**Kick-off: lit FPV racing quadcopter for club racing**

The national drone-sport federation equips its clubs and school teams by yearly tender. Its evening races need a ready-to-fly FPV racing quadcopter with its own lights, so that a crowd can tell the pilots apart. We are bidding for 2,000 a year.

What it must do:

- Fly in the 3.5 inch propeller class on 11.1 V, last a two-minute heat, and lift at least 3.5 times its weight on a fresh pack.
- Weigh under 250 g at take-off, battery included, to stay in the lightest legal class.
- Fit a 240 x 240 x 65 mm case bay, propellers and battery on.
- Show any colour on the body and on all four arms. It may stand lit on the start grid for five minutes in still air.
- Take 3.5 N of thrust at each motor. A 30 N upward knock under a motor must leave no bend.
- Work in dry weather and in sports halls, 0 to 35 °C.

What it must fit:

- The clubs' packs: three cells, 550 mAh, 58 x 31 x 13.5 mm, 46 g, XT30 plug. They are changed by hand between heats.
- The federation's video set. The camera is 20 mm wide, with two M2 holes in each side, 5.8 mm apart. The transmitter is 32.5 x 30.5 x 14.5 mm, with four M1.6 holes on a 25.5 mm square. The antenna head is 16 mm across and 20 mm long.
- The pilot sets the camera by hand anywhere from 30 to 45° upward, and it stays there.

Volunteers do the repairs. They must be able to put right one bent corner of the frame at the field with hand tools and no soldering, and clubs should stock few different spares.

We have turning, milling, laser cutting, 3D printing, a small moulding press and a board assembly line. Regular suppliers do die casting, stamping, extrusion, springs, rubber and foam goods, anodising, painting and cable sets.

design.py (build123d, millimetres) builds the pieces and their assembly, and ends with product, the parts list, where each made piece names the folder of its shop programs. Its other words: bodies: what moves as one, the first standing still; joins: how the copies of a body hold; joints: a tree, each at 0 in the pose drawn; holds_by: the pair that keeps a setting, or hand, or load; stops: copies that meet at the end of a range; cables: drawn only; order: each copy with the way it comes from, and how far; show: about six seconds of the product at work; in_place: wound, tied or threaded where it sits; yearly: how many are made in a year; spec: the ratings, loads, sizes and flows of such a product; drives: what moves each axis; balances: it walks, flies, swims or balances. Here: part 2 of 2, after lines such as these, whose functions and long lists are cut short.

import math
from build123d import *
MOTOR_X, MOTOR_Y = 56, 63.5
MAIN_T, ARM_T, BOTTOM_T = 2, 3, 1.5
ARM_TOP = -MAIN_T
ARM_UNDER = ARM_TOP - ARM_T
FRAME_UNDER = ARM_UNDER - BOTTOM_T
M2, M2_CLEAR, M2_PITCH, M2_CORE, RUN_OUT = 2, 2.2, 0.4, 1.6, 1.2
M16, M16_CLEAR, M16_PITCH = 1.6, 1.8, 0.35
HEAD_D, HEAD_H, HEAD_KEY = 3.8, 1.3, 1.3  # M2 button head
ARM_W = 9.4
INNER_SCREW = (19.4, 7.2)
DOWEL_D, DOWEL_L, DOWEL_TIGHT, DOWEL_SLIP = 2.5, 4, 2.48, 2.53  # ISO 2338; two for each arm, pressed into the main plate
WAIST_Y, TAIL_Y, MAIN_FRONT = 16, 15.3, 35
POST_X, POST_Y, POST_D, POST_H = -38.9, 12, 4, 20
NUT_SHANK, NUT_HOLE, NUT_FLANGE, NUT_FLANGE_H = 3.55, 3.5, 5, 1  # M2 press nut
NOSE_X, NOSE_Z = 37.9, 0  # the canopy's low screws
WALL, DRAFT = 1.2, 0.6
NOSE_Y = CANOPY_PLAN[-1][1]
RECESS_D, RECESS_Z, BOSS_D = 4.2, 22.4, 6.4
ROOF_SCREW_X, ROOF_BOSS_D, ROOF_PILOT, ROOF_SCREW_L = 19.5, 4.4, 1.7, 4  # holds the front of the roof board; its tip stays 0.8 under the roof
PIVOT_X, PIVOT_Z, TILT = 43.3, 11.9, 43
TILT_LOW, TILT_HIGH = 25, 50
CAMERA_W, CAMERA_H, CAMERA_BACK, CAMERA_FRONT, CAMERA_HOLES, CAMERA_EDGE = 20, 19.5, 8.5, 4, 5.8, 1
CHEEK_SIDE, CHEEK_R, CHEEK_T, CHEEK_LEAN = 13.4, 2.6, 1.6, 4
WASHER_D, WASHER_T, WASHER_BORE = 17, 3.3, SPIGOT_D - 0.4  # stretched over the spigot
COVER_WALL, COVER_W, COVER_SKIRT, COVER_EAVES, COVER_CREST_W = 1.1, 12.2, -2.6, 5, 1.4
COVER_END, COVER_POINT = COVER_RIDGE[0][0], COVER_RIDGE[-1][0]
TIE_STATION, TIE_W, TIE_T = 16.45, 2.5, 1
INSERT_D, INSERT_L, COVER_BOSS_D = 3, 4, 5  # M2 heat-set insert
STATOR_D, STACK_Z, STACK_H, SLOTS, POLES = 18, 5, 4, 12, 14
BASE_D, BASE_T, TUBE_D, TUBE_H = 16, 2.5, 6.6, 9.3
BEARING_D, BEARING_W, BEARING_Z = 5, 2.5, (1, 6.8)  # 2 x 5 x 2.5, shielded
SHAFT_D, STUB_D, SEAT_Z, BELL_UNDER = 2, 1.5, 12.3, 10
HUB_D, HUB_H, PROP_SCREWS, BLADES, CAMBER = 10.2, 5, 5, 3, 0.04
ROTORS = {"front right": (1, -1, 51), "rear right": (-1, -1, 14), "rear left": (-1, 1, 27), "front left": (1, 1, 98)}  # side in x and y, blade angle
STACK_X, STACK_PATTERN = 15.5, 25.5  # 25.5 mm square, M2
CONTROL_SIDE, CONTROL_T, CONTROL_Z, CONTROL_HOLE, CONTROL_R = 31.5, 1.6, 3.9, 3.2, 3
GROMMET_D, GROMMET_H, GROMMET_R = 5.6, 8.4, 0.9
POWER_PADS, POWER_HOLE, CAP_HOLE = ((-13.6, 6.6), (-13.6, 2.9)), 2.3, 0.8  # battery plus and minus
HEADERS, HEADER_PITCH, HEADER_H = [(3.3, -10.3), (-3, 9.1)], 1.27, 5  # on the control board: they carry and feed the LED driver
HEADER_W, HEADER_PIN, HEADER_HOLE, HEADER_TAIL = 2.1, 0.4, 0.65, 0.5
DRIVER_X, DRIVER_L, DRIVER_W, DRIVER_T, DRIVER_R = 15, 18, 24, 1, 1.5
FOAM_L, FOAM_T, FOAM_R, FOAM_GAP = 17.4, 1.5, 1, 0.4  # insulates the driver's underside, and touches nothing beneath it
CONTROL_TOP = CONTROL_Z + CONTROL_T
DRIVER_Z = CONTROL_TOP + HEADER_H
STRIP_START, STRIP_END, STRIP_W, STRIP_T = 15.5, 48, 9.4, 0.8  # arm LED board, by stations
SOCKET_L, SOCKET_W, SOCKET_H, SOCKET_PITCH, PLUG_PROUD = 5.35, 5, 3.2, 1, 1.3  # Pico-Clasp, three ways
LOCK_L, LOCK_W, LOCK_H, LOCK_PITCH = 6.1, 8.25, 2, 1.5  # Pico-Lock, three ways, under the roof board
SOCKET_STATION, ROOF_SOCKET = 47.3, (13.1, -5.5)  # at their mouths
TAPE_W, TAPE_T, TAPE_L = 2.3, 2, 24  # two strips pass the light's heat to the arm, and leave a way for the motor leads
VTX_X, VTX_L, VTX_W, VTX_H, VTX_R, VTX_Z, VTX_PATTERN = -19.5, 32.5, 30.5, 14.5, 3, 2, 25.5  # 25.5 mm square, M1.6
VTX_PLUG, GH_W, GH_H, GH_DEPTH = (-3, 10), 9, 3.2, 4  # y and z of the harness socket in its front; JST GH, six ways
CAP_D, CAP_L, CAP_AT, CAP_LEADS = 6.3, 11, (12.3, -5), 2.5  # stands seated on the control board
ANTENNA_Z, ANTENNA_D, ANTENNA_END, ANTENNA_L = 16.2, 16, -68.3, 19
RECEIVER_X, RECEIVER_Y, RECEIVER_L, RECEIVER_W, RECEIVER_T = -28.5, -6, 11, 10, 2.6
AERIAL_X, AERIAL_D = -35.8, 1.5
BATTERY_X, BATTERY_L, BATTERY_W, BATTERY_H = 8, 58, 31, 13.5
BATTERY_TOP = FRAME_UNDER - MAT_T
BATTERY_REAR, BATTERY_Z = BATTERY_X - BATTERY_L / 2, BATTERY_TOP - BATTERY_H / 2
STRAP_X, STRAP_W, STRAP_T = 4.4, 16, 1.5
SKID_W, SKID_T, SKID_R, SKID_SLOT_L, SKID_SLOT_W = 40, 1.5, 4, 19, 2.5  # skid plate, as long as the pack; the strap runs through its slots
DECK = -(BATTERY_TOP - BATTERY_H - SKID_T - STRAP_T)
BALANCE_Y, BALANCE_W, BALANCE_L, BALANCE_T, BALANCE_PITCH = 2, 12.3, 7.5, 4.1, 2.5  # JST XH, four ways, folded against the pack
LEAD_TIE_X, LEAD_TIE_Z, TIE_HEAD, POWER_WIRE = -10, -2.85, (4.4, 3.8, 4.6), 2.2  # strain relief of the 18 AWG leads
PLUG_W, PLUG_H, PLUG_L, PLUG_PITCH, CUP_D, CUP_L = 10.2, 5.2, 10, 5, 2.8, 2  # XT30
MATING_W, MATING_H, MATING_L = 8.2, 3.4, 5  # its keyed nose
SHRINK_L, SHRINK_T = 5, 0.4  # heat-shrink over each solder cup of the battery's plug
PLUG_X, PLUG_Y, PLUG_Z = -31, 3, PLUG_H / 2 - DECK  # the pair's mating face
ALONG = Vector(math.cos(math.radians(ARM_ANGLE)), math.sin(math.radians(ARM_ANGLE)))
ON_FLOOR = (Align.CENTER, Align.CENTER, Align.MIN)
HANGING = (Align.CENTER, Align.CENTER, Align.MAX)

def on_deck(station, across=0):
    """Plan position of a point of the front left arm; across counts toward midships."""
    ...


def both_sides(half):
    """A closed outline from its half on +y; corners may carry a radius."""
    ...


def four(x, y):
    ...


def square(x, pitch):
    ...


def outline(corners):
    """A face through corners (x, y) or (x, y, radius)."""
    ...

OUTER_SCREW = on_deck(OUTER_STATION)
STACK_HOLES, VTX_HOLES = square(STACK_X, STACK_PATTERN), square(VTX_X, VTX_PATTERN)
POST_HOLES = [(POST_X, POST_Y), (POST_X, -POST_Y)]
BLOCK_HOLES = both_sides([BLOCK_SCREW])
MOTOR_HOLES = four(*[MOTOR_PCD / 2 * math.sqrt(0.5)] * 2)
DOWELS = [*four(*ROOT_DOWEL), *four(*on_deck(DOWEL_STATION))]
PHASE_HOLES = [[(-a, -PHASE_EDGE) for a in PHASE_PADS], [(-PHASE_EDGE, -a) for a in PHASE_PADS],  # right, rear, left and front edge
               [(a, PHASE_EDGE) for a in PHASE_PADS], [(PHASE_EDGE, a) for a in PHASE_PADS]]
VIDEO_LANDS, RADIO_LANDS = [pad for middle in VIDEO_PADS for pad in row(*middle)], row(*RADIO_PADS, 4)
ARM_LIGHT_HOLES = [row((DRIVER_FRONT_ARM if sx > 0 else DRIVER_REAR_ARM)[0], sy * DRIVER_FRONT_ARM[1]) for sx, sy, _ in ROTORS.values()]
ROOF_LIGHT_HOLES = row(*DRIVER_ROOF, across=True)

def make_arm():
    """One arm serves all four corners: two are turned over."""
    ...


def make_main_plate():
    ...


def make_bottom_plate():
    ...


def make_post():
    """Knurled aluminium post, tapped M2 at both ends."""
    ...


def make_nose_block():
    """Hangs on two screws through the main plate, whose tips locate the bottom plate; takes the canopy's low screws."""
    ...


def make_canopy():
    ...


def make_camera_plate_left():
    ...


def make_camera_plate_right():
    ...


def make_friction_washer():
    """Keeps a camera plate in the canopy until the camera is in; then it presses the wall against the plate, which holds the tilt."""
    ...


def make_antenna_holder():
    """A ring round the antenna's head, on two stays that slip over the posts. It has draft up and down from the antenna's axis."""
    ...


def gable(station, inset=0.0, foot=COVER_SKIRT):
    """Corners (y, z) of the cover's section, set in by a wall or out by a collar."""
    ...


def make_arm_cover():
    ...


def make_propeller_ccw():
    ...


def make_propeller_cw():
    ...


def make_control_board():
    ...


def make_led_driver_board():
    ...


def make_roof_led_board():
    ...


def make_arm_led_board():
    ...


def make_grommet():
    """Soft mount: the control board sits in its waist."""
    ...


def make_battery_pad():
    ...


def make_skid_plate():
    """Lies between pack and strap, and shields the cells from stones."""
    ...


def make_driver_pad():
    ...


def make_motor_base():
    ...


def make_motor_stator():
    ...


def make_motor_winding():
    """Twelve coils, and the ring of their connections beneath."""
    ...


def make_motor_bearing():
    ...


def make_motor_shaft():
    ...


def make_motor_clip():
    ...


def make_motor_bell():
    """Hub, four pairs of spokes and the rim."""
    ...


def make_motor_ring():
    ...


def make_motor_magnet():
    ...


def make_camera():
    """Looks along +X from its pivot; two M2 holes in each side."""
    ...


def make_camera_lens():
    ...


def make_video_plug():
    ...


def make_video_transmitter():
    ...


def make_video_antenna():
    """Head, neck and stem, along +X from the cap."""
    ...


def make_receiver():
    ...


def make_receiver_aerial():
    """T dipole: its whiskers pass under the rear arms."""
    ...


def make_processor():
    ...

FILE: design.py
def make_capacitor():
    """Its bung sits on the control board, and its leads go straight through."""
    with BuildPart() as cap:
        Cylinder(CAP_D / 2, CAP_L, align=ON_FLOOR)
        fillet(cap.edges().filter_by(GeomType.CIRCLE), 0.5)
        with GridLocations(1, CAP_LEADS, 1, 2):
            Cylinder(0.3, CONTROL_T + HEADER_TAIL, align=HANGING)
    return cap.part


def make_pin_header():
    """Three pins in two spacers, which set the height between the boards."""
    with BuildPart() as header:
        with BuildSketch(Plane.XY, Plane.XY.offset(HEADER_H - 1.5)):
            Rectangle(3 * HEADER_PITCH, HEADER_W)
        extrude(amount=1.5)
        with BuildSketch(Plane.XY.offset(-CONTROL_T - HEADER_TAIL)):
            with GridLocations(HEADER_PITCH, 1, 3, 1):
                Rectangle(HEADER_PIN, HEADER_PIN)
        extrude(amount=CONTROL_T + HEADER_H + DRIVER_T + 2 * HEADER_TAIL)
    return header.part


def make_battery():
    """Three stacked pouch cells in a wrap."""
    with BuildPart() as pack:
        with BuildSketch(Plane.YZ):
            with GridLocations(1, BATTERY_H / 3, 1, 3):
                RectangleRounded(BATTERY_W, BATTERY_H / 3, 1)
            Rectangle(BATTERY_W - 1, BATTERY_H - 2)
        extrude(amount=BATTERY_L / 2 - 1, both=True)
        with Locations((BATTERY_L / 2 - 5, 0), (8 - BATTERY_L / 2, 0)):  # taped ends
            Box(10, BATTERY_W, BATTERY_H)
        with Locations((5 - BATTERY_L / 2, 0)):
            Box(10, BATTERY_W, BATTERY_H)
        fillet([e for e in pack.edges() if abs(abs(e.center().X) - BATTERY_L / 2) < 0.01], 1)
    return pack.part


def make_balance_plug():
    """Its wires leave toward -Y."""
    with BuildPart() as plug:
        Box(BALANCE_T, BALANCE_L, BALANCE_W, align=(Align.MAX, Align.MIN, Align.CENTER))
        with Locations(*[(-BALANCE_T / 2, BALANCE_L, (k - 1.5) * BALANCE_PITCH) for k in range(4)]):
            Box(1, 6, 1, mode=Mode.SUBTRACT)
    return plug.part


def make_strap():
    """Goes round bottom plate and battery; its sewn end lies on the right and its tail stands up on the left."""
    under, y = BATTERY_TOP - BATTERY_H, BATTERY_W / 2
    loop = lambda t: outline([(b, a, r) for a, b, r in both_sides([(ARM_UNDER + t, WAIST_Y + t, t), (FRAME_UNDER - t / 10, WAIST_Y + t, 0), (BATTERY_TOP - 1, y + t, 0), (under - SKID_T - t, y + t, t)])])
    with BuildPart() as strap:
        extrude(Plane.YZ * loop(STRAP_T), amount=STRAP_W / 2, both=True)
        extrude(Plane.YZ * outline([(-y - 1, -6.5), (-y - 5.5, -5, 1.2), (-y - 6.5, -13, 9), (-y - 4, under + 1.5, 2), (-y - 1, under + 2)]), amount=STRAP_W / 2, both=True)
        with Locations(*[(2 * i - 6, -y - 4.2, -5.5) for i in range(7)]):  # stitches over the sewn end
            Cylinder(1.4, 1, rotation=(0, 90, 0))
        tail = Plane((0, y + 0.8, under + 2), x_dir=(1, 0, 0), z_dir=(0, math.cos(math.radians(15)), -math.sin(math.radians(15))))
        with BuildSketch(tail):
            with Locations((1.2, -21.5)):
                RectangleRounded(STRAP_W - 1.5, 43, 7, rotation=2.5)
        extrude(amount=STRAP_T)
        extrude(Plane.YZ * loop(0), amount=STRAP_W, both=True, mode=Mode.SUBTRACT)
    return strap.part


def xt30_body(wide=PLUG_W, high=PLUG_H):
    """As on every XT30, plus lies at the square side (+X) and minus at the rounded side, which keys the pair."""
    return Plane.XZ * outline(both_sides([(wide / 2, high / 2, 0.5), (-wide / 2, high / 2, high / 2 - 0.6)]))


def make_battery_plug():
    """XT30, socket contacts; its nose goes into the other half along +Y."""
    with BuildPart() as plug:
        extrude(xt30_body(), amount=PLUG_L - CUP_L)
        with Locations(*[(0, -4.4 - 1.2 * i, side * PLUG_H / 2) for i in range(3) for side in (1, -1)]):  # grip
            Box(5, 0.6, 0.6, mode=Mode.SUBTRACT)
        extrude(xt30_body(MATING_W, MATING_H), amount=-MATING_L)
        with Locations(*[(side * PLUG_PITCH / 2, CUP_L / 2 - PLUG_L, 0) for side in (1, -1)]):  # solder cups
            Cylinder(CUP_D / 2, CUP_L, rotation=(90, 0, 0))
    return plug.part


def make_plug_sleeve():
    """Shrunk over a solder cup and its lead, from the plug's body along -Y."""
    bore = [(CUP_D / 2, 0), (CUP_D / 2, -CUP_L), (POWER_WIRE / 2, -CUP_L - 1), (POWER_WIRE / 2, -SHRINK_L)]
    with BuildPart() as sleeve:
        revolve(outline([*bore, *((r + SHRINK_T, y) for r, y in reversed(bore))]), Axis.Y)
    return sleeve.part


def make_power_plug():
    """XT30, pin contacts, under a sleeve."""
    with BuildPart() as plug:
        extrude(xt30_body(), amount=-PLUG_L)
        extrude(xt30_body(MATING_W, MATING_H), amount=-MATING_L, mode=Mode.SUBTRACT)
    return plug.part


def plug_nose(tight=0.0):
    """The part of a light plug that goes into its socket; the rib on top keys it."""
    with BuildSketch(mode=Mode.PRIVATE) as nose:
        with Locations((0, SOCKET_H / 2 - 0.1)):
            Rectangle(SOCKET_W - 1 + tight, SOCKET_H - 1.2)
        with Locations((0, SOCKET_H - 0.6)):
            Rectangle(1.6, 0.4)
    return Plane.YZ * nose.sketch


def make_light_socket():
    """Its mouth faces +X."""
    with BuildPart() as socket:
        Box(SOCKET_L, SOCKET_W, SOCKET_H, align=(Align.MAX, Align.CENTER, Align.MIN))
        extrude(plug_nose(), amount=1 - SOCKET_L, mode=Mode.SUBTRACT)
    return socket.part


def make_light_plug():
    with BuildPart() as plug:
        with Locations((0, 0, SOCKET_H / 2)):
            Box(PLUG_PROUD, SOCKET_W, SOCKET_H - 0.4, align=(Align.MIN, Align.CENTER, Align.CENTER))
        extrude(plug_nose(0.04), amount=1.2 - SOCKET_L)
    return plug.part


def make_roof_socket():
    """Its mouth faces +X; the plug's ears latch in its side walls."""
    with BuildPart() as socket:
        Box(LOCK_L, LOCK_W, LOCK_H, align=(Align.MAX, Align.CENTER, Align.MIN))
        with Locations((0, 0, LOCK_H / 2)):
            Box(2 * (LOCK_L - 1.5), LOCK_W - 2, LOCK_H - 0.6, mode=Mode.SUBTRACT)
    return socket.part


def make_roof_plug():
    with BuildPart() as plug:
        with Locations((0, 0, LOCK_H / 2)):
            Box(PLUG_PROUD, LOCK_W - 1, LOCK_H - 0.4, align=(Align.MIN, Align.CENTER, Align.CENTER))
            Box(LOCK_L - 1.7, LOCK_W - 2 + 0.04, LOCK_H - 0.6, align=(Align.MAX, Align.CENTER, Align.CENTER))
    return plug.part


def make_cable_tie():
    section = gable(TIE_STATION + TIE_W / 2)
    inside = outline([(ARM_W / 2, -ARM_T), *section, (-ARM_W / 2, -ARM_T)])
    with BuildPart() as tie:
        with BuildSketch(Plane.YZ):
            add(inside)
            offset(amount=TIE_T)
            add(inside, mode=Mode.SUBTRACT)
        extrude(amount=TIE_W / 2, both=True)
        with Locations((0, COVER_W / 2 + TIE_T + 1.7, -0.8)):
            Box(*TIE_HEAD)
        with Locations((0, COVER_W / 2 + TIE_T + 3.6, -0.8)):
            Box(2.8, 2, 2.2, mode=Mode.SUBTRACT)
    return tie.part


def make_lead_tie():
    """Drawn tight on both power leads; a pull on them brings its head against the end of the main plate's window."""
    with BuildPart() as tie:
        with BuildSketch(Plane.YZ):
            SlotCenterToCenter(POWER_WIRE, POWER_WIRE + 2 * TIE_T)
            SlotCenterToCenter(POWER_WIRE, POWER_WIRE, mode=Mode.SUBTRACT)
        extrude(amount=TIE_W / 2, both=True)
        with Locations((0, POWER_WIRE + TIE_T + 1.5, 0.3)):
            Box(*TIE_HEAD)
    return tie.part


def make_foam_strip():
    with BuildPart() as strip:
        Box(TAPE_L, TAPE_W, TAPE_T, align=ON_FLOOR)
    return strip.part


def button_screw(length):
    with BuildPart(mode=Mode.PRIVATE) as screw:
        with BuildSketch(Plane.XZ):
            with BuildLine():
                Polyline((1, HEAD_H), (0, HEAD_H), (0, -length), (M2 / 2 - 0.25, -length), (M2 / 2, 0.25 - length), (M2 / 2, 0), (HEAD_D / 2, 0), (HEAD_D / 2, 0.3))
                RadiusArc((HEAD_D / 2, 0.3), (1, HEAD_H), -1.6)
            make_face()
        revolve(axis=Axis.Z)
        with BuildSketch(Plane.XY.offset(HEAD_H)):
            RegularPolygon(HEAD_KEY / 2, 6, major_radius=False)
        extrude(amount=-0.9, mode=Mode.SUBTRACT)
    return screw.part


def make_screw_m2x5():
    return button_screw(5)


def make_screw_m2x6():
    return button_screw(6)


def make_screw_m2x7():
    return button_screw(7)


def make_screw_m2x8():
    return button_screw(8)


def make_screw_m2x10():
    return button_screw(10)


def make_screw_m2x12():
    return button_screw(12)


def make_transmitter_screw():
    with BuildPart() as screw:
        Cylinder(1.5, M16, align=ON_FLOOR)
        Cylinder(M16 / 2, 6, align=HANGING)
        with BuildSketch(Plane.XY.offset(M16)):
            RegularPolygon(0.75, 6, major_radius=False)
        extrude(amount=-0.9, mode=Mode.SUBTRACT)
    return screw.part


def make_roof_screw():
    with BuildPart() as screw:
        revolve(Plane.XZ * outline([(0, -ROOF_SCREW_L), (0.7, -ROOF_SCREW_L), (1, 0.3 - ROOF_SCREW_L), (1, 0), (1.8, 0), (1.8, 1.4, 0.8), (0, 1.4)]), Axis.Z)
        with Locations((0, 0, 1.4)):
            Box(2, 0.5, 1.8, mode=Mode.SUBTRACT)
            Box(0.5, 2, 1.8, mode=Mode.SUBTRACT)
    return screw.part


def make_dowel():
    with BuildPart() as pin:
        Cylinder(DOWEL_D / 2, DOWEL_L, align=ON_FLOOR)
        chamfer(pin.edges().filter_by(GeomType.CIRCLE), DOWEL_D / 10)
    return pin.part


def make_press_nut():
    with BuildPart() as nut:
        Cylinder(NUT_FLANGE / 2, NUT_FLANGE_H, align=ON_FLOOR)
        Cylinder(NUT_SHANK / 2, MAIN_T - 0.2, align=HANGING)
        Cylinder(M2 / 2, 6, mode=Mode.SUBTRACT)
    return nut.part


def make_insert():
    with BuildPart() as insert:
        Cylinder(INSERT_D / 2, INSERT_L, align=HANGING)
        Cylinder(M2 / 2, INSERT_L, align=HANGING, mode=Mode.SUBTRACT)
    return insert.part


def make_board_nut():
    with BuildPart() as nut:
        with BuildSketch():
            RegularPolygon(2, 6, major_radius=False)
            Circle(M2 / 2, mode=Mode.SUBTRACT)
        extrude(amount=1.6)
    return nut.part


def make_spacer():
    with BuildPart() as spacer:
        Cylinder(2, VTX_Z, align=ON_FLOOR)
        Cylinder(M16_CLEAR / 2, VTX_Z, align=ON_FLOOR, mode=Mode.SUBTRACT)
    return spacer.part


# ---------------------------------------------------------------- places
def at(x=0, y=0, z=0):
    return Pos(x, y, DECK + z)


FLIP = Rot(180, 0, 0)
ARMS = [at(sx * MOTOR_X, sy * MOTOR_Y, ARM_TOP) * Rot(0, 0, math.degrees(math.atan2(sy * ALONG.Y, sx * ALONG.X))) for sx, sy, _ in ROTORS.values()]
HANDS = [sx * sy for sx, sy, _ in ROTORS.values()]
BELLS = [at(sx * MOTOR_X, sy * MOTOR_Y, ARM_TOP) * Rot(0, 0, angle) for sx, sy, angle in ROTORS.values()]
CAMERA = at(PIVOT_X, 0, PIVOT_Z) * Rot(0, -TILT, 0)
SOCKETS = [place * Pos(-SOCKET_STATION, 0, TAPE_T + STRIP_T) * Rot(0, 0, 180) for place in ARMS]
SIDES = (-1, 1)

if __name__ == "__main__":
    arm, post, arm_cover, arm_led_board, grommet, washer = make_arm(), make_post(), make_arm_cover(), make_arm_led_board(), make_grommet(), make_friction_washer()
    propeller_cw, propeller_ccw = make_propeller_cw(), make_propeller_ccw()
    motor_base, motor_stator, motor_winding, motor_bearing = make_motor_base(), make_motor_stator(), make_motor_winding(), make_motor_bearing()
    motor_shaft, motor_clip, motor_bell, motor_ring, motor_magnet = make_motor_shaft(), make_motor_clip(), make_motor_bell(), make_motor_ring(), make_motor_magnet()
    m2x5, m2x6, m2x7, m2x8, m2x10, m2x12 = make_screw_m2x5(), make_screw_m2x6(), make_screw_m2x7(), make_screw_m2x8(), make_screw_m2x10(), make_screw_m2x12()
    press_nut, insert, board_nut, spacer, transmitter_screw = make_press_nut(), make_insert(), make_board_nut(), make_spacer(), make_transmitter_screw()
    cable_tie, foam_strip, light_socket, light_plug = make_cable_tie(), make_foam_strip(), make_light_socket(), make_light_plug()
    dowel, pin_header, plug_sleeve = make_dowel(), make_pin_header(), make_plug_sleeve()
    assembly = Compound(children=[
        at(z=ARM_TOP) * make_main_plate(),  # Main plate-1
        at(z=FRAME_UNDER) * make_bottom_plate(),  # Bottom plate-1
        *[place * (Pos(0, 0, -ARM_T) if hand > 0 else FLIP) * arm for place, hand in zip(ARMS, HANDS)],  # Arm
        at() * make_nose_block(),  # Nose block-1
        *[at(x, y) * post for x, y in POST_HOLES],  # Post
        *[at(x, y) * press_nut for x, y in four(*INNER_SCREW)],  # Press nut
        *[at(x, y, -DOWEL_L) * dowel for x, y in DOWELS],  # Dowel
        at() * make_canopy(),  # Canopy-1
        *[place * arm_cover for place in ARMS],  # Arm cover
        *[at(x, y) * FLIP * insert for x, y in four(*OUTER_SCREW)],  # Insert
        *[place * Pos(-TIE_STATION, 0) * Rot(0, 0, 90 - 90 * hand) * cable_tie for place, hand in zip(ARMS, HANDS)],  # Cable tie
        *[place * Pos(0, 0, TAPE_T) * arm_led_board for place in ARMS],  # Arm LED board
        *[place * Pos(-STRIP_START - TAPE_L / 2, side * (ARM_W - TAPE_W) / 2) * foam_strip for place in ARMS for side in SIDES],  # Foam strip
        *[place * light_socket for place in SOCKETS],  # Light socket
        *[place * light_plug for place in SOCKETS],  # Light plug
        *[place * motor_base for place in ARMS],  # Motor base
        *[place * motor_stator for place in ARMS],  # Motor stator
        *[place * motor_winding for place in ARMS],  # Motor winding
        *[place * Pos(0, 0, z) * motor_bearing for place in ARMS for z in BEARING_Z],  # Motor bearing
        *[place * motor_shaft for place in BELLS],  # Motor shaft
        *[place * motor_clip for place in BELLS],  # Motor clip
        *[place * motor_bell for place in BELLS],  # Motor bell
        *[place * motor_ring for place in BELLS],  # Motor ring
        *[place * Rot(0, 0, 360 * i / POLES) * motor_magnet for place in BELLS for i in range(POLES)],  # Motor magnet
        *[place * Pos(0, 0, SEAT_Z) * propeller_cw for place in BELLS[0::2]],  # Propeller CW
        *[place * Pos(0, 0, SEAT_Z) * propeller_ccw for place in BELLS[1::2]],  # Propeller CCW
        *[at(x, y) * grommet for x, y in STACK_HOLES],  # Grommet
        at(STACK_X, 0, CONTROL_Z) * make_control_board(),  # Control board-1
        at(STACK_X, 0, CONTROL_TOP) * make_processor(),  # Processor-1
        at(STACK_X, 0, CONTROL_TOP) * Pos(*CAP_AT) * make_capacitor(),  # Capacitor-1
        *[at(STACK_X + x, y, CONTROL_TOP) * pin_header for x, y in HEADERS],  # Pin header
        *[at(x, y, GROMMET_H) * board_nut for x, y in STACK_HOLES],  # Board nut
        at(DRIVER_X, 0, DRIVER_Z - FOAM_T) * make_driver_pad(),  # Driver pad-1
        at(DRIVER_X, 0, DRIVER_Z) * make_led_driver_board(),  # LED driver board-1
        at(z=POST_H) * make_roof_led_board(),  # Roof LED board-1
        at(ROOF_SCREW_X, 0, POST_H) * FLIP * make_roof_screw(),  # Roof screw-1
        at(*ROOF_SOCKET, POST_H) * FLIP * make_roof_socket(),  # Roof socket-1
        at(*ROOF_SOCKET, POST_H) * FLIP * make_roof_plug(),  # Roof plug-1
        *[at(x, y) * spacer for x, y in VTX_HOLES],  # Spacer
        at(VTX_X, 0, VTX_Z) * make_video_transmitter(),  # Video transmitter-1
        at(VTX_X, 0, VTX_Z) * Pos(VTX_L / 2, *VTX_PLUG) * make_video_plug(),  # Video plug-1
        *[at(x, y, ARM_TOP) * FLIP * transmitter_screw for x, y in VTX_HOLES],  # Transmitter screw
        at() * make_antenna_holder(),  # Antenna holder-1
        at(ANTENNA_END, 0, ANTENNA_Z) * make_video_antenna(),  # Video antenna-1
        at(RECEIVER_X, RECEIVER_Y, ARM_TOP) * make_receiver(),  # Receiver-1
        at(AERIAL_X, 0, ARM_TOP) * make_receiver_aerial(),  # Receiver aerial-1
        CAMERA * make_camera(),  # Camera-1
        CAMERA * make_camera_lens(),  # Camera lens-1
        at(PIVOT_X, NOSE_Y + CHEEK_T, PIVOT_Z) * Rot(90, 0, 0) * make_camera_plate_left(),  # Camera plate left-1
        at(PIVOT_X, -NOSE_Y - CHEEK_T, PIVOT_Z) * Rot(-90, 0, 0) * make_camera_plate_right(),  # Camera plate right-1
        *[at(PIVOT_X, side * (CAMERA_W / 2 + NOSE_Y - WALL - WASHER_T) / 2, PIVOT_Z) * Rot(-90 * side, 0, 0) * washer for side in SIDES],  # Friction washer
        at(z=BATTERY_TOP) * make_battery_pad(),  # Battery pad-1
        at(BATTERY_X, 0, BATTERY_Z) * make_battery(),  # Battery-1
        at(BATTERY_X, 0, BATTERY_TOP - BATTERY_H - SKID_T) * make_skid_plate(),  # Skid plate-1
        at(BATTERY_REAR, BALANCE_Y, BATTERY_Z) * make_balance_plug(),  # Balance plug-1
        at(LEAD_TIE_X, 0, LEAD_TIE_Z) * make_lead_tie(),  # Lead tie-1
        at(STRAP_X) * make_strap(),  # Strap-1
        at(PLUG_X, PLUG_Y, PLUG_Z) * make_battery_plug(),  # Battery plug-1
        *[at(PLUG_X + side * PLUG_PITCH / 2, PLUG_Y - PLUG_L + CUP_L, PLUG_Z) * plug_sleeve for side in SIDES],  # Plug sleeve
        at(PLUG_X, PLUG_Y, PLUG_Z) * make_power_plug(),  # Power plug-1
        *[place * Pos(x, y, -ARM_T) * FLIP * m2x5 for place in ARMS for x, y in MOTOR_HOLES],  # Motor screw
        *[at(NOSE_X, side * NOSE_Y, NOSE_Z) * Rot(-90 * side, 0, 0) * m2x5 for side in SIDES],  # Nose screw
        *[at(x, y) * m2x6 for x, y in BLOCK_HOLES],  # Block screw
        *[at(x, y, ARM_TOP) * FLIP * m2x6 for x, y in POST_HOLES],  # Post screw
        *[at(x, y, RECESS_Z) * m2x6 for x, y in POST_HOLES],  # Canopy screw
        *[place * Pos(0, side * PROP_SCREWS / 2, SEAT_Z + HUB_H) * m2x7 for place in BELLS for side in SIDES],  # Propeller screw
        *[CAMERA * Pos(0, side * (NOSE_Y + CHEEK_T), up * CAMERA_HOLES / 2) * Rot(-90 * side, 0, 0) * m2x8 for side in SIDES for up in SIDES],  # Camera screw
        *[at(x, y, FRAME_UNDER) * FLIP * m2x8 for x, y in four(*INNER_SCREW)],  # Inner arm screw
        *[at(x, y, FRAME_UNDER) * FLIP * m2x10 for x, y in four(*OUTER_SCREW)],  # Outer arm screw
        *[at(x, y, ARM_TOP) * FLIP * m2x12 for x, y in STACK_HOLES],  # Board screw
    ])


# ---------------------------------------------------------------- product
def copies(name, *numbers):
    return [f"{name}-{n}" for n in numbers]


def every(name, count):
    return copies(name, *range(1, count + 1))


def thread(d, pitch, start, end, male=False):
    return {"male": male, "d": d, "pitch": pitch, "from": list(start), "to": list(end)}


def button(length):
    return {"bought": f"button head socket screw M2 x {length}, steel 10.9, with nylon locking patch", "material": "steel", "finish": "nickel steel",
            "threads": [thread(M2, M2_PITCH, (0, 0, 0), (0, 0, -length), True)]}


def stock_propeller(hand):
    return {"bought": f"propeller 3.5 x 2 inch, three blades, {hand}, T-mount for a 1.5 shaft and two M2", "material": "PC", "finish": "#b4b4b6 clear plastic"}


def point(place, x=0, y=0, z=0):
    return [round(v, 2) for v in (place * Pos(x, y, z)).position]


MOTOR = "brushless outrunner motor 1804, 2800 KV, 3S, 0.24 ohm, 10 A at most, shaft 1.5"
PACK = "lithium polymer battery pack 3S 11.1 V 550 mAh 95C"
TIE = {"bought": "cable tie 2.5 x 100, nylon, 80 N", "material": "pa66", "finish": "black plastic", "grams": 0.2, "flexible": True}
# Sheet of at least 500 MPa in bending along its fibres. A knock of 30 N on a motor gives 150 MPa at the arm's outer screw, and the arm breaks at 100 N.
FRAME = {"material": "carbon fibre", "finish": "black plastic"}
SMOKED = {"material": "PC", "finish": "#4a4648 clear plastic"}
ANODISED = {"material": "aluminium 6061-T6", "finish": "black anodised"}
PRINTED = {"material": "PETG", "finish": "black plastic"}
SPINNING = [[f"Motor {part}-{i + 1}" for part in ("shaft", "clip", "bell", "ring")] + copies("Motor magnet", *range(POLES * i + 1, POLES * i + POLES + 1)) for i in range(4)]
STANDING = [[f"Motor {part}-{i + 1}" for part in ("base", "stator", "winding")] + copies("Motor bearing", 2 * i + 1, 2 * i + 2) for i in range(4)]
PROPELLERS = ["Propeller CW-1", "Propeller CCW-1", "Propeller CW-2", "Propeller CCW-2"]
UP, DOWN = [0, 0, 1], [0, 0, -1]


# ---------------------------------------------------------------- wiring
MOTOR_WIRE, LIGHT_WIRE, SIGNAL_WIRE, TWIST = 1.3, 0.8, 0.6, 9  # 24, 28 and 30 AWG; length of one turn
DRIVER_TOP = DRIVER_Z + DRIVER_T
ROOF_LOOP = [(19, -5.5, 18.9), (24.5, -4.6, 18.6), (28, 0, 18.4), (26, 6, 18.3), (19, 8, 18.2), (10, 8, 17.6), (3.5, 6.8, 16.6), (0.6, 2.6, 15.8), (3, -1.4, 15.4),
             (9, -2, 15.3), (15, -2, 15.1), (19.6, -2, 14.1)]
CAMERA_LOOP = [(-8, 8, 17.5), (-19, 8, 17.5), (-24.7, 5.7, 17.5), (-27, 0, 17.5), (-24.7, -5.7, 17.5), (-19, -8, 17.5), (-5, -7.8, 17.5)]  # lies on the transmitter


def curve(points, start=None, end=None):
    return Spline(*points, tangents=[Vector(t).normalized() for t in (start, end)], tangent_scalars=(1, 1)) if start else Spline(*points)


def cable(d, points, start=None, end=None, finish="black rubber", last="frame"):
    """A cable that lies smoothly through points whose heights count from the deck."""
    way = curve(points, start, end)
    steps = math.ceil(way.length / (d + 0.8))
    return {"d": d, "finish": finish, "through": [[last if i == steps else "frame", point(at(), *(way @ (i / steps))), [round(v, 3) for v in way % (i / steps)]] for i in range(steps + 1)]}

def harness(way, pads, end):
    """Wires that leave a unit forward in two layers, follow a way and fan out, each through the points of its own pad."""
    places = [((k // 2 - (len(pads) / 2 - 1) / 2) * SIGNAL_WIRE, (k % 2 - 0.5) * SIGNAL_WIRE) for k in range(len(pads))]
    return [cable(SIGNAL_WIRE, [*((x, y + dy, z + dz) for x, y, z in way), *pad], (1, 0, 0), end) for (dy, dz), pad in zip(places, pads)]


def roof_light_lead(k):
    """One of three wires that lie side by side in a loop between the roof board's plug and the driver board."""
    way, (x, y) = curve(ROOF_LOOP), ROOF_LIGHT_HOLES[k]
    beside = [way @ (n / 15) + Vector(UP).cross(way % (n / 15)).normalized() * (k - 1) * LIGHT_WIRE * 1.1 for n in range(16)]
    plug = (ROOF_SOCKET[0] + PLUG_PROUD, ROOF_SOCKET[1] + (k - 1) * LOCK_PITCH, POST_H - LOCK_H / 2)
    return cable(LIGHT_WIRE, [plug, *beside, (DRIVER_X + x, y, DRIVER_TOP + 0.1)])


def along_arm(i, station, across, height):
    sx, sy, _ = list(ROTORS.values())[i]
    x, y = on_deck(station, across)
    return sx * x, sy * y, ARM_TOP + height


# A motor's three leads lie flat under the LED board and climb out past the cover's boss: station, across, height.
LEAD_LANES = (1.4, 0, -1.4)
LEAD_EXITS = [[(46, 3.9, 0.9), (49.5, 4.1, 1.7), (52.8, 4.4, 2.9)], [(46.5, 2.5, 0.8), (48.8, 2.7, 1.5), (51, 2.9, 2.6), (53.5, 3.2, 2.8)],
              [(46.5, 1.1, 0.8), (48.8, 1.2, 1.6), (51, 2.1, 3.5), (53.5, 3.3, 4.1)]]
LEAD_RUNS = [  # from the cover to the pads, for each motor
    [[(12.5, -20.8, 1.1), (9.3, -17.4, 2)], [(14, -19.6, 1.2), (12, -16.8, 2.2)], [(15.6, -19, 2.2), (14.8, -16.4, 2.6)]],
    [[(-14, -23, 0.8), (-7, -19.8, 0.7), (-2.2, -14, 1.4), (-1.9, -8, 2.4), (-0.9, -3.6, 2.5)], [(-14.5, -21.7, 0.8), (-7.4, -18.3, 0.9), (-2.1, -13, 4.2), (-1.8, -9, 6), (-0.6, -6, 6.7)],
     [(-15, -20.2, 1.1), (-7.6, -16.8, 1.6), (-2.1, -13.5, 5.8), (-0.7, -9.8, 6.9)]],
    [[(-10, 21.3, 0.8), (2.5, 19.2, 1), (10.5, 16.8, 1.3)], [(-11, 19.8, 0.9), (2.5, 17.9, 0.9), (10, 15.3, 0.8), (15.5, 14.2, 1.2)], [(-12, 18.8, 1.7), (2.5, 16.5, 0.9), (10, 13.8, 0.8), (18, 12.8, 1.1)]],
    [[(24.6, 12.6, 0.9), (26, 9.3, 0.9), (28.2, 7.8, 1.8)], [(23.3, 12.4, 0.8), (24.6, 7.4, 0.7), (27.8, 4.7, 1.6)], [(22.6, 12.4, 2), (23, 6.5, 1.3), (27, 1.8, 1.4)]]]
LEAD_PADS = [(0, 1, 2), (2, 1, 0), (2, 1, 0), (0, 1, 2)]


def motor_lead(i, k):
    hand, lane, run = -1 if i == 3 else 1, LEAD_LANES[k], LEAD_RUNS[i][k]
    inside = [(5.6, lane, 3.4), (9.5, lane, 1.7), *((s, lane, 0.75) for s in (COVER_END + 0.5, 20, 27, 34, STRIP_START + TAPE_L)), *LEAD_EXITS[k]]
    x, y = PHASE_HOLES[i][LEAD_PADS[i][k]]
    pad = (STACK_X + x, y, CONTROL_TOP + 0.3 if run[-1][2] > CONTROL_TOP else CONTROL_Z - 0.3)
    return cable(MOTOR_WIRE, [*(along_arm(i, s, hand * a, h) for s, a, h in inside), *run, pad])


def arm_light_leads(i):
    """Three wires from the plug, twisted from the cover to the driver board."""
    sx, sy, _ = list(ROTORS.values())[i]
    middle = [(14.6, 19.4, 7.6), (14.9, 17.8, 11.7), (14.4, 13.8, 14)] if sx > 0 else [(-13, 20.3, 5), (-7.5, 17.6, 8), (-0.5, 14.9, 12.2), (4, 13, 13.7)]
    way = curve([along_arm(i, 53, 3.75, 5.25), along_arm(i, 55.5, 5.2, 5.4), *((x, sy * y, z) for x, y, z in middle)])
    steps, leads = round(way.length / TWIST * 6), []
    for k, (x, y) in enumerate(ARM_LIGHT_HOLES[i]):
        plug = [along_arm(i, SOCKET_STATION + PLUG_PROUD + s, (k - 1) * SOCKET_PITCH + a, TAPE_T + STRIP_T + SOCKET_H / 2 + h) for s, a, h in ((0, 0, 0), (1.8, 1.55, 0.2))]
        twist = []
        for n in range(steps + 1):
            side = (way % (n / steps)).cross(Vector(UP)).normalized() * -HANDS[i]
            turn = math.radians(60 * n + 120 * (2 - k) - 120)
            twist.append(way @ (n / steps) + (side * math.sin(turn) + side.cross(way % (n / steps)) * math.cos(turn) * -HANDS[i]) * LIGHT_WIRE * 0.58)
        leads.append(cable(LIGHT_WIRE, [*plug, *twist, (DRIVER_X + x, y, DRIVER_TOP + 0.1)]))
    return leads


# Rails. VBAT: the pack, 11.1 V, good for 52 A, through the XT30 pair (30 A) and two 18 AWG leads to the control board.
#   The motors' winding bounds the current, with no setting. A full pack (12.6 V, 0.05 ohm) drives 6.9 A through each of four motors at full throttle:
#   29.7 A with lights and video. Two alone, in a roll, take 7.6 A each. Hovering takes 6 A.
#   Supply and return each run in two planes of 70 um copper, and lose 9 and 7 mV at 29.7 A; no via carries more than 1.6 A on average.
#   5 V, 2 A: step-down converter on the control board. It and the USB socket feed the logic rail through a diode each, so that neither feeds the other.
#   A TVS array under the USB socket clamps both data lines and its 5 V.
#   Logic rail, 4.7 V, 1 A: the receiver. 3.3 V, 0.5 A: regulator from it, for processor, gyro and bridge controllers.
#   5 V, 3 A: step-down converter on the LED driver board, fed from VBAT through the pin headers, with the data line. At full white it gives 1.7 A and loses 0.5 W.
# Motors: one three-phase bridge each on the control board, three 24 AWG leads. It brakes them and reads their angle from back-EMF.
#   Its transistors are of 40 A and 5.6 milliohm: at full throttle all bridges together lose 2.8 W, hot, and warm the board by 25 K in the wash.
# Gyro and accelerometer, voltage divider and current shunt: on the control board, read by the processor.
# Lights: pixels of 5 mA a colour. Three wires from the driver board to the plug of each arm board, 0.23 A at full white, and of the roof board, 0.78 A.
#   An arm board sheds its 1.2 W through conductive tape into the arm, at 35 K in still air on aluminium and more on carbon. The roof board lies in the air that enters round the lens:
#   its 3.9 W warm it by 35 K in flight. On the ground one colour warms it by 26 K; until it is armed the processor dims mixed colours to that power at most,
#   and every light until the current shunt reads 0.8 A, with the video transmitter at low power.
# Video transmitter: VBAT, 1.2 A, and a serial port by six wires and a plug; coaxial leads to the camera and the antenna.
# Receiver: 5 V and a serial port by four wires; a coaxial lead to its aerial.
# Pack: as on any racing aircraft it has no fuse or protection board, which would drop it from the air. The processor warns at 3.5 V a cell,
#   and the pack is charged off the aircraft on a balancing charger, through its four-wire lead.
# Canopy: the roof light's wires and the camera's lead lie in loops, so that it lifts 60 mm, lies down by the frame, and they can be unplugged.
# Setting up: the boot button and the status lamp lie on the control board's right edge and its USB socket on the left, all outside the LED driver.
#   The strap's loose tail bends aside for that plug. The transmitter's USB plug passes the rear right arm cover and rides over that arm's soft leads.
# Stopping: the pilot disarms by radio, a lost link cuts the bridges, and the XT30 isolates the pack.
cables = [
    *[motor_lead(i, k) for i in range(4) for k in range(3)],
    *[lead for i in range(4) for lead in arm_light_leads(i)],
    *[roof_light_lead(k) for k in range(3)],
    *[cable(POWER_WIRE, [(PLUG_X + side * PLUG_PITCH / 2, PLUG_Y - PLUG_L, PLUG_Z), *bow, (BATTERY_REAR, -14.2, z)], (0, -1, 0), (1, 0, 0.25), finish)
      for side, bow, z, finish in ((-1, [(-33.4, -10.2, -22.8), (-31, -14.9, -20.9), (-26, -15.2, -18.3)], -17, "black rubber"), (1, [(-28.4, -10.2, -22.8), (-25.8, -13.7, -21.7)], -20, "red rubber"))],
    cable(POWER_WIRE, [(PLUG_X + PLUG_PITCH / 2, PLUG_Y + PLUG_L, PLUG_Z), (-29.2, 16.6, -22.2), (-33.2, 20.5, -15.5), (-37.1, 15.1, -8.5), (-32.6, 4.3, -7), (-22.5, 2.5, -3.9), (-16, 1.5, -3.3),
                       (LEAD_TIE_X, POWER_WIRE / 2, LEAD_TIE_Z), (-3.4, 2, -1.7), (STACK_X + POWER_PADS[0][0], POWER_PADS[0][1], CONTROL_Z - 0.3)], (0, 1, 0), (0.5, 0.4, 1), "red rubber"),
    cable(POWER_WIRE, [(PLUG_X - PLUG_PITCH / 2, PLUG_Y + PLUG_L, PLUG_Z), (-34.2, 17.2, -21.7), (-36.7, 20.2, -15.3), (-39.4, 13.8, -6.8), (-32.6, 1.5, -7.4), (-22.5, 0.2, -3.9), (-16, -0.7, -3.3),
                       (LEAD_TIE_X, -POWER_WIRE / 2, LEAD_TIE_Z), (-2.9, -0.3, -1.7), (STACK_X + POWER_PADS[1][0], POWER_PADS[1][1], CONTROL_Z - 0.3)], (0, 1, 0), (0.5, 0.3, 1)),
    *[cable(1, [(BATTERY_REAR - BALANCE_T / 2, BALANCE_Y, BATTERY_Z + k * BALANCE_PITCH), (BATTERY_REAR, -10, BATTERY_Z + k)], (0, -1, 0), (1, -1.5, 0), finish)
      for k, finish in ((-1.5, "red rubber"), (-0.5, "black rubber"), (0.5, "black rubber"), (1.5, "black rubber"))],
    *harness([(VTX_X + VTX_L / 2 + PLUG_PROUD, VTX_PLUG[0], VTX_Z + VTX_PLUG[1]), (1.2, -3.6, 10.9), (5.5, -5, 8.2), (12, -6.2, 7.9), (17.5, -6.6, 7.9)],
             [[(STACK_X + x - 0.8, -9.2, 7.5 + 0.8 * (k % 2)), (STACK_X + x, y, CONTROL_TOP + 0.4)] for k, (x, y) in enumerate(sorted(VIDEO_LANDS, key=lambda p: (p[0], -p[1])))], (0, -1, -0.6)),
    cable(2, [*CAMERA_LOOP, (6, -7, 16.7), (16, -4.8, 16.6), (22, -1.6, 16.3), (27, 0.3, 15.4), (34.6, 0, 13.4)], (-1, 0, 0), (1, 0, -0.2), last="camera"),
    cable(1.2, [(ANTENNA_END + ANTENNA_L + 9, 0, ANTENNA_Z), (-35.5, 1.2, 17.3), (-31.5, 4.8, 17.5), (-28.5, 9, VTX_Z + VTX_H + 0.6)], (1, 0, 0.15), (1, 1.5, -0.2)),
    *harness([(RECEIVER_X + RECEIVER_L / 2, -2.8, -3.3), (-15.5, -2.8, -3.3), (-11.5, -3.9, -2.8), (-6.5, -4.1, -1.6), (-1, -3.6, -0.4), (4.5, -1.2, 0.8)],
             [[(STACK_X + x - 0.6, 6, 1.4), (STACK_X + x, y - 2.5, 2.3), (STACK_X + x, y, CONTROL_Z - 0.35)] for x, y in RADIO_LANDS[::-1]], (0, 1, 0.4)),
    cable(0.8, [(RECEIVER_X - 2, RECEIVER_Y + RECEIVER_W / 2, -3.3), (AERIAL_X + 1.5, 2.8, -3.3)], (0, 1, 0), (-1, 0, 0)),
]

product = {
    "name": "Illuminated 3.5 inch FPV racing quadcopter",
    "yearly": 2000,
    "pieces": {
        "Main plate": {"folder": "main_plate", **FRAME},
        "Bottom plate": {"folder": "bottom_plate", **FRAME},
        "Arm": {"folder": "arm", **FRAME},
        "Nose block": {"folder": "nose_block", **ANODISED},
        "Post": {"folder": "post", **ANODISED},
        "Canopy": {"folder": "canopy", **SMOKED},
        "Arm cover": {"folder": "arm_cover", **SMOKED},
        "Camera plate left": {"folder": "camera_plate_left", **PRINTED},
        "Camera plate right": {"folder": "camera_plate_right", **PRINTED},
        "Antenna holder": {"folder": "antenna_holder", "material": "TPU", "finish": "black rubber"},
        "Grommet": {"folder": "grommet", "material": "silicone", "finish": "#e8741c rubber"},
        "Battery pad": {"folder": "battery_pad", "material": "rubber CR", "finish": "black rubber"},
        "Skid plate": {"folder": "skid_plate", "material": "aluminium 7075-T6", "finish": "black anodised"},
        "Driver pad": {"folder": "driver_pad", "material": "foam", "finish": "dark grey foam"},
        "Friction washer": {"folder": "friction_washer", "material": "foam", "finish": "black foam"},
        "Control board": {"folder": "control_board", "material": "FR4", "finish": "#a8241c plastic"},
        "LED driver board": {"folder": "led_driver_board", "material": "FR4", "finish": "black plastic"},
        "Roof LED board": {"folder": "roof_led_board", "material": "FR4", "finish": "black plastic"},
        "Arm LED board": {"folder": "arm_led_board", "material": "FR4", "finish": "black plastic"},
        "Motor base": {"bought": MOTOR, "material": "aluminium 7075", "finish": "black anodised", "grams": 1.2, "threads": [thread(M2, M2_PITCH, (x, y, 0), (x, y, BASE_T)) for x, y in MOTOR_HOLES]},
        "Motor stator": {"bought": MOTOR, "material": "silicon steel", "finish": "#3d5a40 paint", "grams": 2.7},
        "Motor winding": {"bought": MOTOR, "material": "copper", "finish": "copper", "grams": 2.2},
        "Motor bearing": {"bought": MOTOR, "material": "bearing steel", "finish": "steel", "grams": 0.2},
        "Motor shaft": {"bought": MOTOR, "material": "stainless steel", "finish": "steel", "grams": 0.35},
        "Motor clip": {"bought": MOTOR, "material": "spring steel", "finish": "blackened steel", "grams": 0.02},
        "Motor bell": {"bought": MOTOR, "material": "aluminium 7075", "finish": "#d8383c paint", "grams": 0.6,
                       "threads": [thread(M2, M2_PITCH, (0, side * PROP_SCREWS / 2, SEAT_Z), (0, side * PROP_SCREWS / 2, BELL_UNDER)) for side in SIDES]},
        "Motor ring": {"bought": MOTOR, "material": "mild steel", "finish": "#38383a paint", "grams": 2.2},
        "Motor magnet": {"bought": MOTOR, "material": "neodymium N52", "finish": "nickel steel", "grams": 0.12},
        "Propeller CW": stock_propeller("clockwise"), "Propeller CCW": stock_propeller("anticlockwise"),
        "Camera": {"bought": "HD FPV camera, 20 mm, 155 degrees", "material": "plastic", "finish": "black plastic", "grams": 7.6,
                   "threads": [thread(M2, M2_PITCH, (0, y, z), (0, y - math.copysign(3.5, y), z)) for y, z in four(CAMERA_W / 2, CAMERA_HOLES / 2)]},
        "Camera lens": {"bought": "HD FPV camera, 20 mm, 155 degrees", "material": "glass", "finish": "#1c241c plastic", "grams": 0.7},
        "Video transmitter": {"bought": "digital video transmitter 5.8 GHz, 7.4 to 26.4 V", "material": "aluminium", "finish": "#303033 paint", "grams": 28,
                              "threads": [thread(M16, M16_PITCH, (x, y, 0), (x, y, 3)) for x, y in square(0, VTX_PATTERN)]},
        "Video antenna": {"bought": "5.8 GHz stub antenna with coaxial lead", "material": "ABS", "finish": "black plastic", "grams": 3},
        "Receiver": {"bought": "2.4 GHz radio receiver, 5 V, sleeved", "material": "plastic", "finish": "black plastic", "grams": 0.7},
        "Receiver aerial": {"bought": "2.4 GHz T dipole aerial", "material": "rubber", "finish": "black rubber", "grams": 0.6},
        "Processor": {"bought": "microcontroller STM32F411CEU6, QFN 48", "material": "epoxy", "finish": "black plastic", "grams": 0.1},
        "Capacitor": {"bought": "polymer electrolytic capacitor 330 uF 25 V, 15 milliohm, 6.3 x 11", "material": "aluminium", "finish": "black plastic", "grams": 0.6},
        "Pin header": {"bought": "board-stacking pin header, 3 pins, pitch 1.27, height 5, 1 A", "material": "PA6T", "finish": "black plastic", "grams": 0.08},
        "Video plug": {"bought": "JST GH plug GHR-06V-S, 6 ways, keyed", "material": "PBT", "finish": "white plastic", "grams": 0.1},
        "Plug sleeve": {"bought": "heat-shrink sleeve 4.8 to 1.6, glue-lined", "material": "polyolefin", "finish": "red plastic", "grams": 0.03},
        "Dowel": {"bought": "ISO2338 2.5x4"},
        "Battery": {"bought": PACK, "material": "pouch cells", "finish": "#c9c9cc plastic", "grams": 46},
        "Balance plug": {"bought": PACK, "material": "PA66", "finish": "white plastic", "grams": 0.4},
        "Battery plug": {"bought": "XT30 plug, female, 30 A", "material": "PA6", "finish": "#e8a818 plastic", "grams": 0.9},
        "Power plug": {"bought": "XT30 plug, male, sleeved, 30 A", "material": "PA6", "finish": "black plastic", "grams": 0.9},
        "Light socket": {"bought": "Molex Pico-Clasp socket 202396-0307, 3 ways, keyed, 2 A", "material": "PA46", "finish": "white plastic", "grams": 0.08},
        "Light plug": {"bought": "Molex Pico-Clasp plug 501330-0300, 3 ways, keyed, 2 A", "material": "PBT", "finish": "white plastic", "grams": 0.04},
        "Roof socket": {"bought": "Molex Pico-Lock socket 504050-0391, 3 ways, keyed, 3.5 A", "material": "LCP", "finish": "black plastic", "grams": 0.15},
        "Roof plug": {"bought": "Molex Pico-Lock plug 504051-0301, 3 ways, keyed, 3.5 A", "material": "PA66", "finish": "black plastic", "grams": 0.06},
        "Strap": {"bought": "hook-and-loop battery strap 16 x 180", "material": "fabric", "finish": "black fabric", "grams": 2.5},
        "Cable tie": TIE, "Lead tie": TIE,
        "Foam strip": {"bought": "thermally conductive acrylic foam tape, double-sided, 2 thick, 1 W/mK, 120 C", "material": "foam", "finish": "dark grey foam", "grams": 0.15},
        "Press nut": {"bought": "press nut M2, knurled", "material": "steel", "finish": "zinc steel", "threads": [thread(M2, M2_PITCH, (0, 0, NUT_FLANGE_H), (0, 0, 0.2 - MAIN_T))]},
        "Insert": {"bought": "INSERT M2x4"},
        "Board nut": {"bought": "hexagon nut M2, nylon", "material": "PA6", "finish": "black plastic", "threads": [thread(M2, M2_PITCH, (0, 0, 0), (0, 0, 1.6))]},
        "Spacer": {"bought": "round spacer M1.6 x 2, bore 1.8, outside 4, nylon", "material": "PA6", "finish": "black plastic"},
        "Transmitter screw": {"bought": "ISO4762 M1.6x6"},  # set with threadlocker
        "Roof screw": {"bought": "thread-forming screw for plastics 2 x 4, pan head, blunt tip", "material": "steel", "finish": "blackened steel",
                       "threads": [thread(2, -0.89, (0, 0, 0), (0, 0, -ROOF_SCREW_L), True)]},
        "Motor screw": button(5), "Nose screw": button(5), "Block screw": button(6), "Post screw": button(6), "Canopy screw": button(6),
        "Propeller screw": button(7), "Camera screw": button(8), "Inner arm screw": button(8), "Outer arm screw": button(10), "Board screw": button(12),
    },
    "bodies": {
        "frame": ["Main plate-1"],
        **{f"{name} rotor": [*SPINNING[i], PROPELLERS[i], *copies("Propeller screw", 2 * i + 1, 2 * i + 2)] for i, name in enumerate(ROTORS)},
        "camera": ["Camera-1", "Camera lens-1", "Camera plate left-1", "Camera plate right-1", *every("Friction washer", 2), *every("Camera screw", 4)],
    },
    "joins": [
        *[[nut, "Main plate-1", "press"] for nut in every("Press nut", 4)],
        *[[pin, "Main plate-1", "press"] for pin in every("Dowel", 8)],
        *[[f"Insert-{n}", f"Arm cover-{n}", "press"] for n in range(1, 5)],  # knurled, and melted in
        *[[f"Cable tie-{n}", f"{part}-{n}", "tie"] for n in range(1, 5) for part in ("Arm cover", "Arm")],
        *[[f"Foam strip-{n}", f"{part}-{(n + 1) // 2}", "glue"] for n in range(1, 9) for part in ("Arm LED board", "Arm")],
        *[[name, "Control board-1", "solder"] for name in ("Processor-1", "Capacitor-1")],
        *[[header, board, "solder"] for header in every("Pin header", 2) for board in ("Control board-1", "LED driver board-1")],
        *[[f"Light socket-{n}", f"Arm LED board-{n}", "solder"] for n in range(1, 5)],
        *[[f"Light plug-{n}", f"Light socket-{n}", "press"] for n in range(1, 5)],  # plugged in and latched
        ["Roof socket-1", "Roof LED board-1", "solder"],
        ["Roof plug-1", "Roof socket-1", "press"],  # plugged in and latched
        ["Video plug-1", "Video transmitter-1", "press"],  # plugged in and latched
        ["Driver pad-1", "LED driver board-1", "glue"],
        *[[f"Friction washer-{n}", f"Camera plate {side}-1", "press"] for n, side in ((1, "right"), (2, "left"))],
        *[[sleeve, "Battery plug-1", "glue"] for sleeve in every("Plug sleeve", 2)],
        *[["Antenna holder-1", name, "press"] for name in ("Post-1", "Post-2", "Video antenna-1")],
        ["Receiver-1", "Main plate-1", "glue"], ["Receiver aerial-1", "Main plate-1", "glue"],  # by thin double-sided tape
        ["Battery pad-1", "Bottom plate-1", "glue"],
        ["Strap-1", "Bottom plate-1", "tie"], ["Strap-1", "Battery-1", "tie"], ["Strap-1", "Skid plate-1", "tie"],  # drawn tight and closed by its hooks and loops
        ["Battery plug-1", "Power plug-1", "press"],  # plugged in, held by its sprung pins
    ],
    "joints": [
        *[{"name": name, "type": "hinge", "on": "frame", "moves": f"{name} rotor", "at": point(BELLS[i], z=STACK_Z), "axis": [0, 0, HANDS[i]]} for i, name in enumerate(ROTORS)],
        {"name": "camera tilt", "type": "hinge", "on": "frame", "moves": "camera", "at": point(CAMERA), "axis": [0, -1, 0],
         "range": [TILT_LOW - TILT, TILT_HIGH - TILT], "holds_by": ["Friction washer-1", "Canopy-1"]},
    ],
    "stops": [{"joint": "camera tilt", "at": end - TILT, "between": ["Camera plate right-1", "Canopy-1"]} for end in (TILT_LOW, TILT_HIGH)],
    # 2800 rpm a volt gives 3.4 mN m an ampere: 19 mN m at 6 A, 25 mN m at 7.8 A. A rotor hovers at 12,700 rpm on 5 mN m. At full throttle on a full pack
    # it lifts 2.5 N at 26,200 rpm on 22 mN m, and the four lift 4.2 times the weight; in fast flight they unload to 30,000 rpm.
    "drives": [{"joint": name, "by": [f"Motor base-{i + 1}", f"Motor bell-{i + 1}"], "rated": 0.019, "peak": 0.025, "speed": 180000} for i, name in enumerate(ROTORS)],
    "balances": True,
    "cables": cables,
    "order": [
        {"put": ["Main plate-1"]},
        {"put": every("Press nut", 4), "from": UP, "travel": 10},
        {"put": every("Dowel", 8), "from": DOWN, "travel": 10},
        {"put": every("Post", 2), "from": UP, "travel": 10},
        {"put": every("Post screw", 2), "from": DOWN, "travel": 15},
        {"put": ["Nose block-1"], "from": DOWN, "travel": 15},
        {"put": every("Block screw", 2), "from": UP, "travel": 15},
        {"put": every("Spacer", 4), "from": UP, "travel": 10},
        {"put": ["Video transmitter-1"], "from": UP, "travel": 25},
        {"put": every("Transmitter screw", 4), "from": DOWN, "travel": 15},
        {"group": "driver", "steps": [  # with the five light leads soldered in
            {"put": ["LED driver board-1"]},
            {"put": ["Driver pad-1"], "from": DOWN, "travel": 10}]},
        {"group": "control", "steps": [  # the battery, receiver and video leads are soldered to the bare board on the bench, where both its faces are free
            {"put": ["Control board-1"]},
            {"put": ["Processor-1"], "from": UP, "travel": 10},
            {"put": ["Capacitor-1"], "from": UP, "travel": 15},
            {"put": every("Pin header", 2), "from": UP, "travel": 10},
            {"put": every("Grommet", 4), "from": UP, "travel": 15},
            {"put": ["@driver"], "from": UP, "travel": 15}]},
        {"put": ["@control"], "from": UP, "travel": 25},  # the power plug and the receiver's lead go down through the main plate's window first
        {"put": every("Board screw", 4), "from": DOWN, "travel": 20},
        {"put": every("Board nut", 4), "from": UP, "travel": 15},
        {"put": ["Video plug-1"], "path": [[GH_DEPTH + 0.5, 0, 0], [0, 0, 15]]},
        {"put": ["Receiver-1"], "from": DOWN, "travel": 10},  # its lead is soldered, or changed, at this end
        {"put": ["Lead tie-1"], "in_place": "tied"},
        {"put": every("Arm", 4), "from": DOWN, "travel": 15},
        {"put": ["Receiver aerial-1"], "from": DOWN, "travel": 10},
        {"put": ["Bottom plate-1"], "from": DOWN, "travel": 15},
        {"put": every("Inner arm screw", 4), "from": DOWN, "travel": 15},
        *[{"put": [*STANDING[i], *SPINNING[i]], "from": UP, "travel": 15} for i in range(4)],
        {"put": every("Motor screw", 16), "from": DOWN, "travel": 12},  # then the motor leads are soldered, at the board's edges, which lie open from above
        {"put": ["Antenna holder-1"], "from": UP, "travel": 20},
        {"put": ["Video antenna-1"], "from": [-1, 0, 0], "travel": 25},
        {"group": "roof light", "steps": [
            {"put": ["Roof LED board-1"]},
            {"put": ["Roof socket-1"], "from": DOWN, "travel": 5}]},
        {"group": "top", "steps": [
            {"put": ["Canopy-1"]},
            {"put": ["@roof light"], "from": DOWN, "travel": 30},
            {"put": ["Roof screw-1"], "from": DOWN, "travel": 30},
            {"put": ["Camera plate left-1"], "from": [0, 1, 0], "travel": 10},
            {"put": ["Camera plate right-1"], "from": [0, -1, 0], "travel": 10},
            *[{"put": [f"Friction washer-{i + 1}"], "path": [[0, -side * 8, 0], [0, 0, -30]]} for i, side in enumerate(SIDES)],
            {"put": ["Camera-1", "Camera lens-1"], "path": [[-5, 0, -5], [0, 0, -30]]},  # its chamfers lead it in between the washers, which then hold it
            {"put": copies("Camera screw", 1, 2), "from": [0, -1, 0], "travel": 12},
            {"put": copies("Camera screw", 3, 4), "from": [0, 1, 0], "travel": 12},
            {"put": ["Roof plug-1"], "path": [[6, 0, 0], [0, 0, -30]]}]},  # last, with the canopy lying on its side by the frame
        {"put": ["@top"], "from": UP, "travel": 35},
        {"put": every("Canopy screw", 2), "from": UP, "travel": 12},
        *[{"put": [f"Nose screw-{i + 1}"], "from": [0, side, 0], "travel": 8} for i, side in enumerate(SIDES)],  # before the arm lights, which stand in a straight driver's way
        {"put": every("Foam strip", 8), "from": UP, "travel": 15},
        *[step for n, (sx, sy, _) in enumerate(ROTORS.values(), 1) for step in (
            {"group": f"light {n}", "steps": [
                {"put": [f"Arm LED board-{n}"]},
                {"put": [f"Light socket-{n}"], "from": UP, "travel": 5},
                {"put": [f"Light plug-{n}"], "from": [-sx * ALONG.X, -sy * ALONG.Y, 0], "travel": 6}]},
            {"put": [f"@light {n}"], "from": UP, "travel": 15})],
        *[step for n in range(1, 5) for step in (
            {"group": f"cover {n}", "steps": [{"put": [f"Arm cover-{n}"]}, {"put": [f"Insert-{n}"], "from": DOWN, "travel": 12}]},
            {"put": [f"@cover {n}"], "from": UP, "travel": 30})],
        {"put": every("Outer arm screw", 4), "from": DOWN, "travel": 15},
        {"put": every("Cable tie", 4), "in_place": "tied"},
        {"put": PROPELLERS, "from": UP, "travel": 12},
        {"put": every("Propeller screw", 8), "from": UP, "travel": 12},
        {"put": ["Battery pad-1"], "from": DOWN, "travel": 10},
        {"put": ["Battery-1", "Balance plug-1"], "from": DOWN, "travel": 20},
        {"put": ["Skid plate-1"], "from": DOWN, "travel": 15},
        {"put": ["Strap-1"], "in_place": "threaded"},
        {"put": ["Power plug-1"], "from": DOWN, "travel": 15},  # it has hung on its leads until now
        {"group": "pack plug", "steps": [{"put": ["Battery plug-1"]}, {"put": every("Plug sleeve", 2), "from": [0, -1, 0], "travel": 6}]},
        {"put": ["@pack plug"], "from": [0, -1, 0], "travel": 12},
    ],
    "show": [
        {"light": True, "seconds": 0.5},
        {"move": {"camera tilt": TILT_LOW - TILT}, "seconds": 1},  # set by hand
        {"move": {**{name: 720 for name in ROTORS}, "camera tilt": 0}, "seconds": 1.5},
        {"move": {name: 3600 for name in ROTORS}, "seconds": 3, "steady": True},
    ],
    "spec": {"grams": 242, "volts": 11.1, "loads": [*({"on": base, "newtons": 3.5, "way": UP} for base in every("Motor base", 4)), {"on": "Arm-1", "newtons": 30, "way": UP, "at": point(ARMS[0], z=-ARM_T)}]},
}
